Subject: Curved thinning shears for dog groomers

Hello,

We supply professional dog groomers and want our own curved thinning shears. Groomers use them to blend the coat on heads, legs and rumps without leaving a line. We expect to sell 4,000 a year and can pay about 45 euros each, ex works.

One stroke should cut no more than two thirds of the hair it closes on. Please give us at least 75 mm of toothed length, with teeth no more than 1.5 mm apart. The points should lie 12 to 20 mm off the flat. Groomers also turn the shears over to reverse the curve, so they must hold equally well both ways, with support for the little finger.

They are in the hand all day, so keep them under 75 g. They must fit a tool-roll pocket 220 mm long and 65 mm wide. Fingers up to 16 mm across must go in comfortably and not touch bare metal. Dogs shy at a clack, so the shears must shut quietly.

Groomers close them with up to 15 N at the finger holes. Allow for twice that, with the resistance anywhere along the teeth. Whatever supports the little finger must take a 30 N sideways knock at its end while the finger hole is held.

Coats differ, so blade tension must be adjustable with bare fingers, in at least ten settings, and must not drift while cutting.

The shears meet wet hair, shampoo and disinfectant spray, and get a drop of oil daily. A full-time salon should go six months between sharpenings.

Our range is black with orange and gold accents, and carries a paw mark.

Regards,
Purchasing

**Design reasoning**

**What the hand and the coat ask for**

The design load is 30 N at a finger ring. With the ring centre 70.5 mm from the pivot, that is 2,115 N·mm. It becomes 23 N on the last tooth, 91 mm out, and about 232 N on the first tooth, 9.1 mm out. The far tooth therefore sizes the blade, and the near tooth sizes the pivot and the teeth themselves.

The pocket sets the length. I put the points 93 mm ahead of the pivot and the ring centres 69 mm behind it. The little-finger rests end 102 mm behind it, which makes about 195 mm overall.

**One comb, one plain blade**

Two toothed blades would also thin, but they need a second row of slots sawn. At 45 euros I use one comb against one plain edge.

A row at the brief's limits, 75 mm at 1.5 mm, has 50 teeth. The pocket allows a longer row, so I take 65 teeth at 1.3 mm, or 84.5 mm. The slots are 0.6 mm wide and leave 0.7 mm teeth, so at most 0.7/1.3 = 54% of the hair can lie on tips. A V notch 0.2 mm deep in each tip keeps that hair from sliding off.

Hair in the slots must survive. When shut, the plain edge has passed the notches by at least 1.6 mm but stops at least 1.2 mm short of the slot bottoms.

The near teeth carry the hardest load, so they are short: 3 mm at the first, growing to 6.2 mm at mid-row. The edges then cross at only 3 to 8 degrees. This cuts more hairs at once than long near teeth would, and takes more force.

**Making curved edges meet**

Both blades follow a 235 mm radius over 87 mm of arc, which starts 8 mm ahead of the pivot. This puts the points 16 mm off the flat. The tangs stay flat, so the pivot works on plane faces.

Curved blades that swing about one axis don't keep their faces parallel. Each inner face is therefore twisted by a few hundredths of a millimetre, with the edge proud and the back falling away. The free comb is also curved 1 degree more than drawn, so that the edges press where they cross. A 0.12 mm hollow between 0.7 mm lands keeps the middle of the faces from rubbing.

**Steel and slots at this price**

The blades are 420 stainless, hardened to about 55 HRC. 440C would reach 57 to 59 HRC and hold an edge longer, but it costs more to buy and to cut. The slots are sawn while the steel is soft, which is cheaper than wire-cutting them hard. They are straight, parallel and of one width, so one saw does them all.

Each blade is laser-cut from plate, rolled, counterbored, hollowed and crowned. Thickness falls from 2.9 mm at the tang to 1.3 mm at the point, which saves weight where strength is least needed.

**Handles that can still be bent**

Forging each half in one piece would need costly dies for only 4,000 pairs a year. The handle would also harden with the blade, and the fitter could no longer bend it to set the overlap at the points.

I cast the handles in 304 by lost wax and butt-weld them to the tangs before hardening. 304 stays soft in the quench. One casting serves both halves, turned over; only the drilling differs. At the weld both sides measure 6 × 2.9 mm. The worst section of the shank, just behind the weld, sees about 30 N × 45 mm / 12.4 mm³ = 109 MPa, roughly half of what soft 304 bears.

Each ring carries a rest, so the shears hold the same either way up. The rests are 420 bar, tempered tough and screwed in. Orange silicone inserts with an 18 mm bore line the rings.

**Tension that cutting cannot unwind**

A slotted pivot screw is cheaper, but it needs a tool, and the swinging blade can turn it. Here the screw has a square that keys both the comb blade and a click plate. The dial is its nut. All four move together, so cutting puts no turning force on the dial.

The plain blade turns on a ground 3.97 mm journal in a 4 mm bore. With the first-tooth load and the hand's 30 N added, the pressure is about 262 N / (3.97 × 1.2 mm) = 55 MPa.

Two disc springs in series press the blades together, with an estimated 21 N as drawn. The M3 × 0.35 thread and 24 clicks a turn give 0.015 mm a click. From slack to flat the springs travel 0.5 mm, which is more than 30 settings. The click plate's own two arms make the detent, so a click uses none of the disc travel.

**A quiet stop**

Without a stop the rings would close 2.6 mm further, until their linings touch. The points would then move 2.6 × 93/69 = 3.5 mm and pass the slot bottoms, 1.7 mm away, so hair in the slots would be cut too. A stud screwed into the thumb ring and its silicone tip together fill the 3.5 mm gap between the rings. Even squashed flat, the 0.8 mm tip lets the points move only 0.8 × 93/69 = 1.1 mm further, and they have 1.7 mm before the slot bottoms. Far open, at 137 degrees, the comb's back meets the other tang; there is no separate opening stop.

**Bought parts and small parts**

The nylon washer (ISO 7092, M4) and the disc springs (DIN 2093, 8 × 4.2 × 0.2) are bought. The screw, dial, stud and rests are turned from bar, the click plate is stamped from strip, and the silicone parts are moulded.

**Order of assembly**

1. Weld each blade to its handle, dress the seam, then harden, grind, blacken and hone each half.
2. Fit the rests, the stud and its tip.
3. Put the washer on the screw and pass it up through the plain blade.
4. Lay the comb half on the square, then add the disc springs, click plate and dial.
5. Bend the shanks until the points overlap correctly on the bumper, and test the cut along the whole row.
6. Press in the inserts and oil the pivot.

**Check against the brief**

- Share of hair cut, two thirds at most: 54% by geometry; to be tested on coats.
- Toothed length and spacing: met, 84.5 mm and 1.3 mm.
- Points 12 to 20 mm off the flat: met, 16 mm.
- Use either way up: met, with the same ring and rest on both halves.
- Under 75 g: met, about 60 g (blades 28, handles 21, inserts 5, rests 3, pivot 3).
- Pocket 220 × 65 mm: met, about 195 × 55 mm.
- Fingers to 16 mm, no bare metal: met in the finger holes, with an 18 mm lined bore. The rests are blackened steel, which the little finger touches. Whether that counts as bare metal must be asked of the buyer; if it does, the rests need a sleeve.
- Quiet closing: to be tested.
- 30 N at the rings, anywhere along the teeth: met by calculation, to be confirmed by test. The comb's spine is 3.5 mm wide at the first slot and 2.7 mm thick on average under its crown. With 23 N on the last tooth it sees 6 × 1,900 / (2.7 × 3.5²) = 345 MPa nominal. The skin of the slot's root is estimated at over twice that, about 750 MPa, against a yield of some 1,300 MPa. A 2.5 mm spine would reach the yield there, and so hard a blade can snap. The first tooth is 3 mm long and 2.4 mm thick at its root, and the plain edge meets it 10 degrees off square. So 0.17 × 232 = 39 N bends it, at 6 × 39 × 3 / (2.4 × 0.7²) = 600 MPa, or perhaps 900 MPa in the skin of its root. A tooth 9.3 mm long would meet the edge at 45 degrees, and 0.7 × 194 = 136 N would snap it, at 6 × 136 × 9.3 / (2.9 × 0.7²) = 5,300 MPa. Whether 15 N closes the shears on a full coat is to be tested.
- 30 N sideways on a rest: not shown yet. The thread relief, 2.5 mm thick, sees 30 × 19.5 / 1.53 mm³ = 380 MPa nominal, and its notch and the tightening add to that. Before release these must be summed, and the rest's temper specified to give a yield above the total.
- Ten settings by bare fingers: over 30 settings. The dial torque, estimated at 25 N·mm, is to be tested. Past the 24th click from the drawn setting the springs lie flat and the pivot is solid.
- No drift while cutting: the keyed stack serves this; to be tested.
- Wet hair, shampoo, disinfectant and daily oil: stainless metal parts, with nylon and silicone; to be tested.
- Six months between sharpenings: to be tested. 420 is the weak choice here, made for cost. If it dulls sooner, the blades must change to 440C and be costed anew.
- Black, orange, gold and paw mark: met, with black blades and handles, orange inserts and a gold dial that has the paw sunk in its dome.
- 45 euros: not costed. The shared casting, 420 steel, soft-sawn slots and bought springs serve it.

design.py (build123d, millimetres) builds the pieces and their assembly, and ends with product, the parts list, where each made piece names the folder of its shop programs. Its other words: bodies: what moves as one, the first standing still; joins: how the copies of a body hold; joints: a tree, each at 0 in the pose drawn; holds_by: the pair that keeps a setting, or hand, or load; lifted: off the floor for this move; flexible: thin and springy; stops: copies that meet at the end of a range; followers: pushed along until they touch; springs: their two ends; order: each copy with the way it comes from, and how far; show: about six seconds of the product at work; comes_out: pulls right out; bends: pressed aside as the other moves; yearly: how many are made in a year; spec: the ratings, loads, sizes and flows of such a product.

FILE: design.py
"""Curved thinning shear, 7 inch, 65 teeth. The halves are drawn about the pivot, points toward -Y, inner faces on Z = 0."""
from functools import cache
from math import asin, atan2, cos, degrees, radians, sqrt, tan

from build123d import *


# Blades
STEEL = "stainless steel 420"
SOFT_STEEL = "stainless steel 304"  # the handles stay soft in the quench, and are bent to set the overlap of the points
BLACK = "blackened steel"
THICK, TANG_HALF, BACK_R = 2.9, 6, 1
HEEL, BLADE_L, CURVE_R = 8, 87, 235
POINT_R, POINT_TRIM, CORNER_R, CORNER_OUT = 9, 0.2, 1.5, 0.35
CURVE = degrees(BLADE_L / CURVE_R)
CHEEK, RIDE_END = 2, 12  # the tang is parallel this far before and behind the pivot
WELD_Y, WELD_X, WELD_W = 22, -3.5, 6  # butt joint to the handle
# At heel, middle and point: edge and back from the centre line, and thickness
COMB = {"edge": (-0.5, -3.2, -1.4), "back": (TANG_HALF, 6.4, 3.7), "thick": (THICK, 2.4, 1.3), "turn": 0,
        "floor": 0.9}  # under the counterbore, whose depth keeps the click plate on the square with slack discs
PLAIN = {"edge": (-1.3, -1.5, -0.4), "back": (TANG_HALF, 7.3, 4.1), "thick": (THICK, 2.4, 1.3), "turn": 180,
         "floor": 1.5}  # under the counterbore
SET, BITE = 1, 0.03  # the free comb curves SET degrees more, so the edges press; it is drawn sprung back to BITE at the point
EDGE_ANGLE, BEVEL_H = 45, 0.6
RIDE_LINE, HOLLOW = 0.7, 0.12  # lands and hollow of the inner faces
TEETH, PITCH, SLOT_W, FIRST_SLOT, NOTCH = 65, 1.3, 0.6, 0.5, 0.2
ROOT = (2.2, 2.9, 1.8)  # centres of the slots' round bottoms; they leave a 3.5 mm spine at the first slot

# Pivot
RECESS_D, RECESS_R, BORE_D, PLAY, SQUARE, SQUARE_HOLE = 9.2, 0.5, 4, 0.03, 3.15, 3.2
HEAD_D, HEAD_H, PILOT_D, PILOT_H = 9, 1.2, 4.2, 0.3  # the pilot centres the washer
SHANK_END = -0.3  # the shoulder stays clear of the comb blade as washer and ride wear
SQUARE_END = 2.3  # the square keys comb and click plate, and its corners guide the discs
SCREW_END = 4.5  # the tip stays in the dial's full thread until the discs lie flat
SCREW_M, FINE, RELIEF_W, RELIEF_DEPTH = 3, 0.35, 0.9, 0.25  # M3 x 0.35
WASHER_D, WASHER_BORE, NYLON_T = 8, 4.3, 0.5  # ISO 7092 M4 in nylon
DISC_D, DISC_BORE, DISC_T, DISC_FREE, DISC_FITTED = 8, 4.2, 0.2, 0.45, 0.38  # two DIN 2093 C 8 in series: 21 N fitted, 39 N flat
PLATE_HUB, PLATE_T, PLATE_PLAY, PLATE_CORNER = 5.2, 0.3, 0.1, 0.2  # click plate
ARMS, ARM_W, ARM_ARC = 2, 1.4, 120  # its two spring arms carry the detent, its hub the clamping force
ARM_RISE, ARM_FREE = 4, 4  # degrees that an arm is bent up as it sits, and further when free: 1.3 N each, 2 N on a crest
CLICKS, CLICK_R, CLICK_D, CLICK_FLANK, BUMP_R, BUMP_H = 24, 3.75, 0.8, 30, 0.7, 0.22  # detent
CLICK_DEPTH = CLICK_D / 2 * tan(radians(CLICK_FLANK))
CLICK_LIFT = CLICK_DEPTH + BUMP_R - BUMP_R / cos(radians(CLICK_FLANK))
BUMP = Rot(ARM_RISE, 0, 0) * Pos(0, CLICK_R, PLATE_T + BUMP_H - BUMP_R)  # centre of its round top
DISC_Z = COMB["floor"] + DISC_FITTED  # where the rims of the two disc springs meet
DISC_TRAVEL = 2 * (DISC_FITTED - DISC_T)  # left until they lie flat and the pivot is solid
PLATE_Z = DISC_Z + DISC_FITTED
DIAL_Z = PLATE_Z + PLATE_T
HEAD_Z = -PLAIN["floor"] - NYLON_T

# Dial, heights from the collar that bears on the click plate
DIAL_D, RIM_TOP, DOME_D, DIAL_H = 10, 3.8, 9, 4.8
HUB_D, HUB_H, HOLE_DEPTH = 8.6, 2.3, 4
MOUTH_D, MOUTH_H, MOUTH_CONE = 4.2, 0.8, 20  # clears the square and leads the thread in
CLICK_Z = BUMP.position.Z + BUMP_R - CLICK_LIFT - PLATE_T  # underside of the hub
THREAD_START = MOUTH_H + (MOUTH_D - SCREW_M) / 2 * tan(radians(MOUTH_CONE))
THREAD_DEPTH = HOLE_DEPTH - 1.6 * FINE
FLUTES, FLUTE_D, FLUTE_DEPTH = 56, 1, 0.1
PAW = [(1.8, -1.6, 3.3, 8), (-2.6, 0.7, 3, 8), (-1.3, -2.6, 2.4, 4), (-0.2, 3.1, 2.1, 4), (3, 1.6, 1.5, 4)]  # x, y, width, ball

# Handles
RING_X, RING_Y, RING_D, RING_WALL, RING_H = 14.5, 69, 25.8, 2.5, 4.5
RING_R = RING_D / 2
SPLAY = degrees(atan2(RING_X, RING_Y))
NECK_L, NECK_W, EDGE_R, BLEND_R = 20, 3.6, 1.2, 6
SHANK = [  # y, middle x, width, top, corner radius
    (WELD_Y, WELD_X, WELD_W, THICK, BACK_R),
    (26, -4.7, 4.8, 2.8, 1.1),
    (31, -6.1, 4, 2.7, EDGE_R),
    (40, -8.4, 3.7, 2.5, EDGE_R),
]
RAMP_START, RAMP_R = 23, 6
BOSS_D, BOSS_H, BOSS_MOUTH = 4.4, 1.8, 3.3  # seat of the finger rest
RING_FLAT = 0.15  # seats the bumper on one ring and meets it on the other
INSERT_BORE, INSERT_D, INSERT_H, FLANGE_R, MOUTH_R = 18, 26.4, 10.8, 1.3, 2.4
INSERT_GRIP = 0.2  # the groove is so much larger than the ring, a side
REST_L, REST_BALL, REST_FLARE, REST_NECK, REST_WAIST = 19, 4.6, 13, 2.8, 8
REST_M, REST_THREAD, COVE_R = 3, 4.1, 0.5  # M3 x 0.35 with a round relief
STUD_NECK, STUD_NECK_L, STUD_D, STUD_L, TIP_D = 2.8, 0.9, 3.8, 2.7, 3.4
STUD_M, STUD_PITCH, STUD_THREAD = 2, 0.4, 2.3
SOCKET, SOCKET_L, CHAMBER_D, CHAMBER_L = 2, 0.7, 2.8, 0.7  # for a 2 mm hexagon key, ISO 2936; the tip's bead opens out behind it
TIP_GRIP = 0.1  # the tip's stem is so much larger than the socket, a side
TIP_L = 2 * (RING_X - RING_R + RING_FLAT) - STUD_L
OPEN = 137  # the comb's back then curves down onto the other tang


def size(three, t):
    """A size at the fraction t of the blade, on a fair curve through its three values."""
    heel, middle, point = three
    return heel * (1 - t) * (1 - 2 * t) + 4 * middle * t * (1 - t) + point * t * (2 * t - 1)


def station(t):
    """The place on the curve at the fraction t of the blade, Z square to the inner face."""
    return Pos(0, -HEEL, -CURVE_R) * Rot(CURVE * t, 0, 0) * Pos(0, 0, CURVE_R)


CHORD = Pos(0, -HEEL, 0) * Rot(CURVE / 2, 0, 0)  # the slots stand square to the curve's chord
ROW = [FIRST_SLOT + k * PITCH for k in range(TEETH + 1)]
ROOTS = [(size(ROOT, s / BLADE_L), -s) for s in ROW]
NOTCHES = [(size(COMB["edge"], (s + PITCH / 2) / BLADE_L) + NOTCH, -s - PITCH / 2) for s in ROW[:-1]]
RING = Pos(-RING_X, RING_Y, 0) * Rot(0, 0, SPLAY)
REST_SEAT = RING * Pos(0, RING_R + BOSS_H, 0) * Rot(-90, 0, 0)
STUD_SEAT = Pos(RING_R - RING_FLAT - RING_X, RING_Y, 0) * Rot(0, 90, 0)


def twist(t):
    """How far each inner face stands out at its edge and falls away at its back, so that the edges touch wherever they cross."""
    apart = ((size(COMB["edge"], t) + NOTCH) ** 2 - size(PLAIN["edge"], t) ** 2) / (2 * (HEEL + BLADE_L * t))
    return (apart * tan(radians(CURVE * t)) + BITE * t) / 2


def blade_section(blade, t):
    """Across a blade: bevelled edge, hollow inner face between two lands, round back, crowned face."""
    edge, back, thick = (size(blade[key], t) for key in ("edge", "back", "thick"))
    out = twist(t)
    bevel = (edge + BEVEL_H / tan(radians(EDGE_ANGLE)), BEVEL_H - out)
    with BuildSketch(mode=Mode.PRIVATE) as section:
        with BuildLine():
            Polyline(bevel, (edge, -out), (edge + RIDE_LINE, -out))
            ThreePointArc((edge + RIDE_LINE, -out), ((edge + back) / 2, HOLLOW), (back - RIDE_LINE, out))
            Polyline((back - RIDE_LINE, out), (back, out), (back, thick - BACK_R))
            TangentArc((back, thick - BACK_R), (back - BACK_R, thick), tangent=(0, 1))
            TangentArc((back - BACK_R, thick), bevel, tangent=(-1, 0))
        make_face()
    return section.face().rotate(Axis.Z, blade["turn"])


def tang_outline(blade):
    with BuildSketch(mode=Mode.PRIVATE) as tang:
        with BuildLine():
            Polyline((WELD_X - WELD_W / 2, WELD_Y), (WELD_X + WELD_W / 2, WELD_Y), (TANG_HALF, RIDE_END),
                     (TANG_HALF, -HEEL), (blade["edge"][0], -HEEL), (-TANG_HALF, -CHEEK), (-TANG_HALF, RIDE_END))
            TangentArc((-TANG_HALF, RIDE_END), (WELD_X - WELD_W / 2, WELD_Y), tangent=(0, 1))
        make_face()
        fillet(tang.vertices().sort_by_distance((TANG_HALF, RIDE_END))[0], 2 * BACK_R)
    return tang.sketch


def point_outline(blade):
    """The blunt end; its round corner runs out through the back."""
    with BuildSketch(mode=Mode.PRIVATE) as point:
        with Locations((0, POINT_R + POINT_TRIM)):
            Circle(POINT_R)
        Rectangle(2 * (blade["back"][2] + CORNER_OUT), POINT_R, mode=Mode.INTERSECT)
        fillet(point.vertices().group_by(Axis.Y)[0], CORNER_R)
    return point.sketch


def blade_body(blade):
    """A flat, counterbored tang and the curved blade in front of it."""
    outside = Plane(Rot(0, blade["turn"], 0))
    with BuildPart(mode=Mode.PRIVATE) as body:
        with BuildSketch(outside):
            add(tang_outline(blade))
        extrude(amount=THICK)
        rim = body.faces().sort_by(Axis((0, 0, 0), outside.z_dir))[-1].edges()
        fillet(rim.sort_by(Axis.Y)[1:-1], BACK_R)
        for t in (k / 6 for k in range(7)):
            with BuildSketch(Plane(station(t) * Rot(90, 0, 0))):
                add(blade_section(blade, t))
        loft()
        with BuildSketch(Plane(station(1))):
            Rectangle(2 * POINT_R, 3 * CORNER_R)
            add(point_outline(blade), mode=Mode.SUBTRACT)
        extrude(amount=THICK, both=True, mode=Mode.SUBTRACT)
        with BuildSketch(outside.offset(blade["floor"])):
            Circle(RECESS_D / 2)
        extrude(amount=THICK, mode=Mode.SUBTRACT)
        fillet(body.edges().sort_by_distance((0, 0, 0))[0], RECESS_R)
    return body.part


def make_comb_blade():
    with BuildPart() as comb:
        add(blade_body(COMB))
        Box(SQUARE_HOLE, SQUARE_HOLE, 2 * THICK, mode=Mode.SUBTRACT)
        with BuildSketch(Plane(CHORD)):
            with Locations([(x - TANG_HALF, y) for x, y in ROOTS]):
                SlotCenterToCenter(2 * TANG_HALF, SLOT_W)
            with Locations(NOTCHES):  # a V in each tooth's end holds the hair
                Polygon((0, 0), (-2 * NOTCH, 2 * NOTCH), (-2 * NOTCH, -2 * NOTCH), align=None)
        extrude(amount=3 * THICK, both=True, mode=Mode.SUBTRACT)
    return comb.part


def make_plain_blade():
    with BuildPart() as plain:
        add(blade_body(PLAIN))
        Cylinder(BORE_D / 2, 2 * THICK, mode=Mode.SUBTRACT)
    return plain.part


@cache
def handle_casting():
    """Shank and ring; one casting serves both halves."""
    with BuildPart(mode=Mode.PRIVATE) as handle:
        with BuildSketch(Plane(RING)) as plan:
            Circle(RING_R)
            Rectangle(NECK_W, NECK_L, align=(Align.CENTER, Align.MAX))
            fillet(plan.vertices().group_by(Axis.Y)[1], BLEND_R)
            Circle(RING_R - RING_WALL, mode=Mode.SUBTRACT)
        extrude(amount=RING_H / 2, both=True)
        neck = handle.faces().sort_by(Axis.Y)[0]
        fillet([e for e in handle.faces().filter_by(Plane.XY).edges() if e not in neck.edges()], EDGE_R)
        for y, x, width, top, corner in SHANK:
            with BuildSketch(Plane.XZ.offset(-y)), Locations((x, top)):
                RectangleRounded(width, top + RING_H / 2, corner, align=(Align.CENTER, Align.MAX))
        with BuildSketch(Plane(RING * Pos(0, -NECK_L, 0) * Rot(90, 0, 0))):
            RectangleRounded(NECK_W, RING_H, EDGE_R)
        loft()
        with BuildSketch(Plane.YZ):  # the inner face runs out in a ramp
            with Locations((RAMP_START, -RAMP_R)):
                Circle(RAMP_R)
                Rectangle(RAMP_R, 2 * RAMP_R, align=(Align.MAX, Align.CENTER))
        extrude(amount=RING_X, both=True, mode=Mode.SUBTRACT)
        with BuildSketch(Plane(REST_SEAT)):
            Circle(BOSS_D / 2)
        extrude(amount=-BOSS_H - RING_WALL / 2)
        with BuildSketch(Plane(STUD_SEAT)):
            Circle(RING_H)
        extrude(amount=RING_WALL, mode=Mode.SUBTRACT)
    return handle.part


def make_finger_handle():
    with BuildPart() as handle:
        add(handle_casting())
        with Locations(REST_SEAT):
            CounterSinkHole(REST_M / 2, BOSS_MOUTH / 2, BOSS_H + 2 * RING_WALL, 90)
    return handle.part


def make_thumb_handle():
    with BuildPart() as handle:
        add(make_finger_handle())
        with Locations(STUD_SEAT):
            Hole(STUD_M / 2, 2 * RING_WALL)
    return handle.part


def thread_end(d, start, end):
    """Half outline of a threaded end, from its shoulder: relief, thread, chamfer."""
    way, r, core = (1 if end > start else -1), d / 2, d / 2 - RELIEF_DEPTH
    return [(core, start), (core, start + way * RELIEF_W), (r, start + way * RELIEF_W), (r, end - way * RELIEF_DEPTH), (core, end), (0, end)]


def make_pivot_screw():
    shank = (BORE_D - PLAY) / 2
    with BuildPart() as screw:
        with BuildSketch(Plane.XZ):
            Polygon((0, HEAD_Z - HEAD_H), (HEAD_D / 2, HEAD_Z - HEAD_H), (HEAD_D / 2, HEAD_Z), (PILOT_D / 2, HEAD_Z),
                    (PILOT_D / 2, HEAD_Z + PILOT_H), (shank, HEAD_Z + PILOT_H), (shank, SQUARE_END),
                    *thread_end(SCREW_M, SQUARE_END, SCREW_END), align=None)
        revolve()
        chamfer(screw.edges().sort_by(Axis.Z)[0], HEAD_H / 4)
        with BuildSketch(Plane.XY.offset(SHANK_END)):
            Circle(BORE_D)
            Rectangle(SQUARE, SQUARE, mode=Mode.SUBTRACT)
        extrude(amount=SCREW_END, mode=Mode.SUBTRACT)
    return screw.part


def make_pivot_washer():
    with BuildPart() as washer:
        with BuildSketch():
            Circle(WASHER_D / 2)
            Circle(WASHER_BORE / 2, mode=Mode.SUBTRACT)
        extrude(amount=NYLON_T)
    return washer.part


def make_disc_spring():
    """As fitted, standing on its inner edge."""
    with BuildPart() as disc:
        with BuildSketch(Plane.XZ):
            Polygon((DISC_BORE / 2, 0), (DISC_D / 2, DISC_FITTED - DISC_T), (DISC_D / 2, DISC_FITTED), (DISC_BORE / 2, DISC_T), align=None)
        revolve()
    return disc.part


def plate_outline():
    """A hub with a spoke and a curved arm to each side."""
    with BuildSketch(mode=Mode.PRIVATE) as outline:
        Circle(PLATE_HUB / 2)
        Rectangle(2 * CLICK_R, ARM_W, rotation=90 - ARM_ARC)
        with PolarLocations(0, ARMS):
            SlotArc(Edge.make_circle(CLICK_R, start_angle=90 - ARM_ARC, end_angle=90), ARM_W)
        fillet([v for v in outline.vertices() if Vector(v).length < CLICK_R and abs(v.X) > ARM_W], PLATE_CORNER)
    return outline.sketch


def plate_hole():
    with BuildSketch(mode=Mode.PRIVATE) as hole:
        Rectangle(SQUARE_HOLE, SQUARE_HOLE)
        Circle((BORE_D + PLATE_PLAY) / 2, mode=Mode.INTERSECT)
    return hole.sketch


def make_click_plate():
    with BuildPart(mode=Mode.PRIVATE) as arm:
        with BuildSketch() as arms:
            add(plate_outline())
            Circle(PLATE_HUB / 2, mode=Mode.SUBTRACT)
        extrude(arms.faces().sort_by(Axis.X)[-1], PLATE_T)
        for z, mode in ((PLATE_T, Mode.ADD), (0, Mode.SUBTRACT)):  # embossed bump
            with Locations((0, CLICK_R, z + BUMP_H)):
                Sphere(BUMP_R, degrees(asin(1 - BUMP_H / BUMP_R)), align=(Align.CENTER, Align.CENTER, Align.MAX), mode=mode)
    bend = Plane(Rot(ARM_RISE / 2 - 90, 0, 0))  # a quarter turn before the bump
    bent = [split(arm.part, bend, Keep.BOTTOM), split(Rot(ARM_RISE, 0, 0) * arm.part, bend, Keep.TOP)]
    with BuildPart() as plate:
        with BuildSketch():
            Circle(PLATE_HUB / 2)
            add(plate_hole(), mode=Mode.SUBTRACT)
        extrude(amount=PLATE_T)
        with PolarLocations(0, ARMS):
            add(bent)
    return plate.part


DOME_R = (DOME_D ** 2 / 4 + (DIAL_H - RIM_TOP) ** 2) / (2 * (DIAL_H - RIM_TOP))


def paw_centre(x, y, width, ball):
    """Centre of the ball that leaves a recess of that width at x, y on the dial's dome."""
    outward = Vector(x, y, sqrt(DOME_R ** 2 - x * x - y * y)) / DOME_R
    return Vector(0, 0, DIAL_H - DOME_R) + outward * (sqrt(DOME_R ** 2 - width ** 2 / 4) + sqrt(ball ** 2 - width ** 2) / 2)


def make_tension_dial():
    with BuildPart() as dial:
        with BuildSketch(Plane.XZ):
            with BuildLine():
                Polyline((0, DIAL_H), (0, HOLE_DEPTH), (SCREW_M / 2, HOLE_DEPTH), (SCREW_M / 2, THREAD_START), (MOUTH_D / 2, MOUTH_H),
                         (MOUTH_D / 2, 0), (PLATE_HUB / 2, 0), (PLATE_HUB / 2, CLICK_Z), (HUB_D / 2, CLICK_Z), (HUB_D / 2, HUB_H),
                         (DIAL_D / 2, HUB_H), (DIAL_D / 2, RIM_TOP), (DOME_D / 2, RIM_TOP))
                TangentArc((0, DIAL_H), (DOME_D / 2, RIM_TOP), tangent=(1, 0))
            make_face()
        revolve()
        with BuildSketch(), PolarLocations((DIAL_D + FLUTE_D) / 2 - FLUTE_DEPTH, FLUTES):  # coin edge
            Circle(FLUTE_D / 2)
        extrude(amount=DIAL_H, mode=Mode.SUBTRACT)
        for x, y, width, ball in PAW:
            with Locations(paw_centre(x, y, width, ball)):
                Sphere(ball / 2, rotation=(0, -90, 0), mode=Mode.SUBTRACT)
        with Locations((0, 0, CLICK_Z + CLICK_DEPTH / 2)), PolarLocations(CLICK_R, CLICKS):
            Cone(CLICK_D / 2, 0, CLICK_DEPTH, mode=Mode.SUBTRACT)
    return dial.part


def rest_flank():
    """From the foot through a waist to the round end."""
    with BuildLine(mode=Mode.PRIVATE) as flank:
        end = CenterArc((0, REST_L - REST_BALL / 2), REST_BALL / 2, -REST_FLARE, 90 + REST_FLARE)
        ThreePointArc((BOSS_D / 2, 0), (REST_NECK / 2, REST_WAIST), end @ 0)
    return flank.line


def make_finger_rest():
    with BuildPart() as rest:
        with BuildSketch(Plane.XZ):
            with BuildLine():
                add(rest_flank())
                cove = CenterArc((REST_M / 2 - RELIEF_DEPTH + COVE_R, -COVE_R), COVE_R, 90, 180 - degrees(asin(1 - RELIEF_DEPTH / COVE_R)))
                Line((BOSS_D / 2, 0), cove @ 0)
                Polyline(cove @ 1, *thread_end(REST_M, 0, -REST_THREAD)[-3:], (0, REST_L))
            make_face()
        revolve()
    return rest.part


def make_bumper_stud():
    """Screwed tight on its neck; the socket that drives it then holds the tip."""
    with BuildPart() as stud:
        with BuildSketch(Plane.XZ):
            Polygon((0, STUD_L), (STUD_D / 2, STUD_L), (STUD_D / 2, STUD_NECK_L), (STUD_NECK / 2, STUD_NECK_L), (STUD_NECK / 2, 0),
                    *thread_end(STUD_M, 0, -STUD_THREAD), align=None)
        revolve()
        with BuildSketch(Plane.XY.offset(STUD_L)):
            RegularPolygon(SOCKET / 2, 6, major_radius=False)
        extrude(amount=-SOCKET_L, mode=Mode.SUBTRACT)
        with BuildSketch(Plane.XY.offset(STUD_L - SOCKET_L)):
            Circle(CHAMBER_D / 2)
        extrude(amount=-CHAMBER_L, mode=Mode.SUBTRACT)
    return stud.part


def make_bumper_tip():
    """A push-in buffer: round head, stem, and a bead with a lead-in."""
    stem, end = SOCKET / 2 + TIP_GRIP, -SOCKET_L - CHAMBER_L
    with BuildPart() as tip:
        with BuildSketch(Plane.XZ):
            Polygon((0, end), (SOCKET / 2 - TIP_GRIP, end), (CHAMBER_D / 2, end + CHAMBER_L / 2), (CHAMBER_D / 2, -SOCKET_L),
                    (stem, -SOCKET_L), (stem, 0), (TIP_D / 2, 0), (TIP_D / 2, TIP_L), (0, TIP_L), align=None)
        revolve()
        fillet(tip.edges().sort_by(Axis.Z)[-1], TIP_L / 2)
    return tip.part


def make_ring_insert():
    with BuildPart() as insert:
        with BuildSketch(Plane.XZ) as section:
            with Locations(((INSERT_BORE + INSERT_D) / 4, 0)):
                Rectangle((INSERT_D - INSERT_BORE) / 2, INSERT_H)
            with Locations((RING_R + INSERT_GRIP, 0)):  # groove for the ring
                RectangleRounded(2 * RING_WALL, RING_H, EDGE_R, mode=Mode.SUBTRACT)
            fillet(section.vertices().group_by(Axis.X)[0], MOUTH_R)
            fillet(section.vertices().group_by(Axis.X)[-1], FLANGE_R)
        revolve()
    return insert.part


TOE = (station(1) * Pos(0, 0, -PLAIN["thick"][2])).position
LEAN = -degrees(atan2(-INSERT_H / 2 - TOE.Z, RING_Y + INSERT_D / 2 - FLANGE_R - TOE.Y))
POSE = Pos(0, 0, -(Rot(LEAN, 0, 0) * Pos(TOE)).position.Z) * Rot(LEAN, 0, 0)
UNDER = POSE * Rot(0, 180, 0)
PIVOT, UP = POSE.position, Plane(POSE).z_dir

if __name__ == "__main__":
    rest, insert, disc = make_finger_rest(), make_ring_insert(), make_disc_spring()
    assembly = Compound(children=[
        POSE * make_plain_blade(),  # Plain blade-1
        POSE * make_comb_blade(),  # Comb blade-1
        UNDER * make_thumb_handle(),  # Thumb handle-1
        POSE * make_finger_handle(),  # Finger handle-1
        *[half * REST_SEAT * rest for half in (UNDER, POSE)],  # Finger rest
        *[half * RING * insert for half in (UNDER, POSE)],  # Ring insert
        UNDER * STUD_SEAT * make_bumper_stud(),  # Bumper stud-1
        UNDER * STUD_SEAT * Pos(0, 0, STUD_L) * make_bumper_tip(),  # Bumper tip-1
        POSE * make_pivot_screw(),  # Pivot screw-1
        POSE * Pos(0, 0, HEAD_Z) * make_pivot_washer(),  # Pivot washer-1
        *[POSE * Pos(0, 0, DISC_Z) * Rot(turn, 0, 0) * Pos(0, 0, -DISC_FITTED) * disc for turn in (0, 180)],  # Disc spring
        POSE * Pos(0, 0, PLATE_Z) * make_click_plate(),  # Click plate-1
        POSE * Pos(0, 0, DIAL_Z) * make_tension_dial(),  # Tension dial-1
    ])


def thread(male, d, pitch, start, end, seat=Pos()):
    return {"male": male, "d": d, "pitch": pitch, "from": (seat * Pos(0, 0, start)).position, "to": (seat * Pos(0, 0, end)).position}


def put(copy, way, travel=15):
    return {"put": [copy], "from": way, "travel": travel}


REST_HOLE = thread(False, REST_M, FINE, 0, -BOSS_H - RING_WALL, REST_SEAT)
product = {
    "name": "Curved thinning shear, 7 inch, 65 teeth",
    "yearly": 4000,
    "pieces": {
        "Plain blade": {"folder": "plain_blade", "material": STEEL, "finish": BLACK},
        "Comb blade": {"folder": "comb_blade", "material": STEEL, "finish": BLACK},
        "Thumb handle": {"folder": "thumb_handle", "material": SOFT_STEEL, "finish": BLACK,
                         "threads": [REST_HOLE, thread(False, STUD_M, STUD_PITCH, 0, RING_FLAT - RING_WALL, STUD_SEAT)]},
        "Finger handle": {"folder": "finger_handle", "material": SOFT_STEEL, "finish": BLACK, "threads": [REST_HOLE]},
        "Finger rest": {"folder": "finger_rest", "material": STEEL, "finish": BLACK,
                        "threads": [thread(True, REST_M, FINE, -2 * COVE_R, -REST_THREAD)]},  # also held by thread locker
        "Ring insert": {"folder": "ring_insert", "material": "silicone", "finish": "#f5962e plastic"},
        "Bumper stud": {"folder": "bumper_stud", "material": "stainless steel 303", "finish": "stainless steel",
                        "threads": [thread(True, STUD_M, STUD_PITCH, -RELIEF_W, -STUD_THREAD)]},  # also held by thread locker
        "Bumper tip": {"folder": "bumper_tip", "material": "silicone", "finish": "#f4efe6 plastic"},
        "Pivot screw": {"folder": "pivot_screw", "material": STEEL, "finish": "stainless steel",
                        "threads": [thread(True, SCREW_M, FINE, SQUARE_END + RELIEF_W, SCREW_END)]},
        "Pivot washer": {"bought": "nylon washer ISO 7092 4.3 x 8 x 0.5", "material": "PA6", "finish": "white plastic"},
        "Disc spring": {"bought": "disc spring DIN 2093 C 8 x 4.2 x 0.2", "material": "stainless spring steel 301", "finish": "stainless steel", "flexible": True},
        "Click plate": {"folder": "click_plate", "material": "stainless spring steel 301", "finish": "stainless steel", "flexible": True},
        "Tension dial": {"folder": "tension_dial", "material": "stainless steel 303", "finish": "gold",
                         "threads": [thread(False, SCREW_M, FINE, THREAD_START, THREAD_DEPTH)]},
    },
    "bodies": {
        "plain half": ["Plain blade-1", "Thumb handle-1", "Finger rest-1", "Ring insert-1", "Bumper stud-1", "Bumper tip-1", "Pivot washer-1"],
        "comb half": ["Comb blade-1", "Finger handle-1", "Finger rest-2", "Ring insert-2", "Pivot screw-1", "Disc spring-1", "Disc spring-2"],
        "click plate": ["Click plate-1"],
        "dial": ["Tension dial-1"],
    },
    "joins": [
        ["Thumb handle-1", "Plain blade-1", "weld"],  # TIG butt welds with 309 filler, dressed flush before hardening
        ["Finger handle-1", "Comb blade-1", "weld"],
        ["Ring insert-1", "Thumb handle-1", "snap"],  # the inserts are folded and spring out in their rings
        ["Ring insert-2", "Finger handle-1", "snap"],
        ["Bumper tip-1", "Bumper stud-1", "snap"],  # its bead is squeezed through the socket
    ],
    "joints": [
        {"name": "open", "type": "hinge", "on": "plain half", "moves": "comb half", "at": PIVOT, "axis": UP, "range": [0, OPEN],
         "holds_by": "hand", "lifted": True},  # the pivot's friction also brakes it
        {"name": "tension", "type": "screw", "on": "comb half", "moves": "dial", "at": PIVOT, "axis": UP, "pitch": FINE, "range": [-360 * DISC_TRAVEL / FINE, 10 * 360],
         "holds_by": ["Click plate-1", "Tension dial-1"], "comes_out": True},
        {"name": "click", "type": "slide", "on": "comb half", "moves": "click plate", "at": PIVOT, "axis": UP,
         "range": [-DISC_TRAVEL, 2 * (DISC_FREE - DISC_FITTED)]},
    ],
    "followers": [{"joint": "click", "between": ["Click plate-1", "Tension dial-1"], "toward": 1}],
    "bends": [["Click plate-1", "Tension dial-1"]],  # at each click only the arms give
    "springs": [{"copy": copy, "from": ["comb half", PIVOT + UP * COMB["floor"]], "to": ["click plate", PIVOT + UP * PLATE_Z]}
                for copy in ("Disc spring-1", "Disc spring-2")],  # in series, each spans half of this and takes half the travel
    "stops": [{"joint": "open", "at": 0, "between": ["Bumper tip-1", "Finger handle-1"]},
              {"joint": "open", "at": OPEN, "between": ["Comb blade-1", "Plain blade-1"]}],
    "order": [
        {"put": ["Plain blade-1"]},
        put("Thumb handle-1", Plane(POSE).y_dir),
        {"group": "comb half", "steps": [
            {"put": ["Comb blade-1"]},
            put("Finger handle-1", Plane(POSE).y_dir),
            put("Finger rest-2", Plane(POSE * REST_SEAT).z_dir)]},
        put("Finger rest-1", Plane(UNDER * REST_SEAT).z_dir),
        put("Bumper stud-1", Plane(UNDER * STUD_SEAT).z_dir),
        put("Bumper tip-1", Plane(UNDER * STUD_SEAT).z_dir),
        put("Pivot washer-1", -UP),
        put("Pivot screw-1", -UP),
        put("@comb half", UP),
        put("Disc spring-1", UP),
        put("Disc spring-2", UP),
        put("Click plate-1", UP),
        put("Tension dial-1", UP),
        put("Ring insert-1", UP),
        put("Ring insert-2", UP),
    ],
    "show": [
        {"move": {"tension": -60}, "seconds": 1},
        {"move": {"open": 65}, "seconds": 1.2},
        {"move": {"open": 0}, "seconds": 0.8},
        *[{"move": {"open": angle}, "seconds": 0.7} for angle in (25, 0, 25, 0)],
    ],
    "spec": {"size": [195, 55, None], "grams": 60, "loads": [{"joint": "open", "newtons": 30}]},  # twice the hand's force in a cut
}
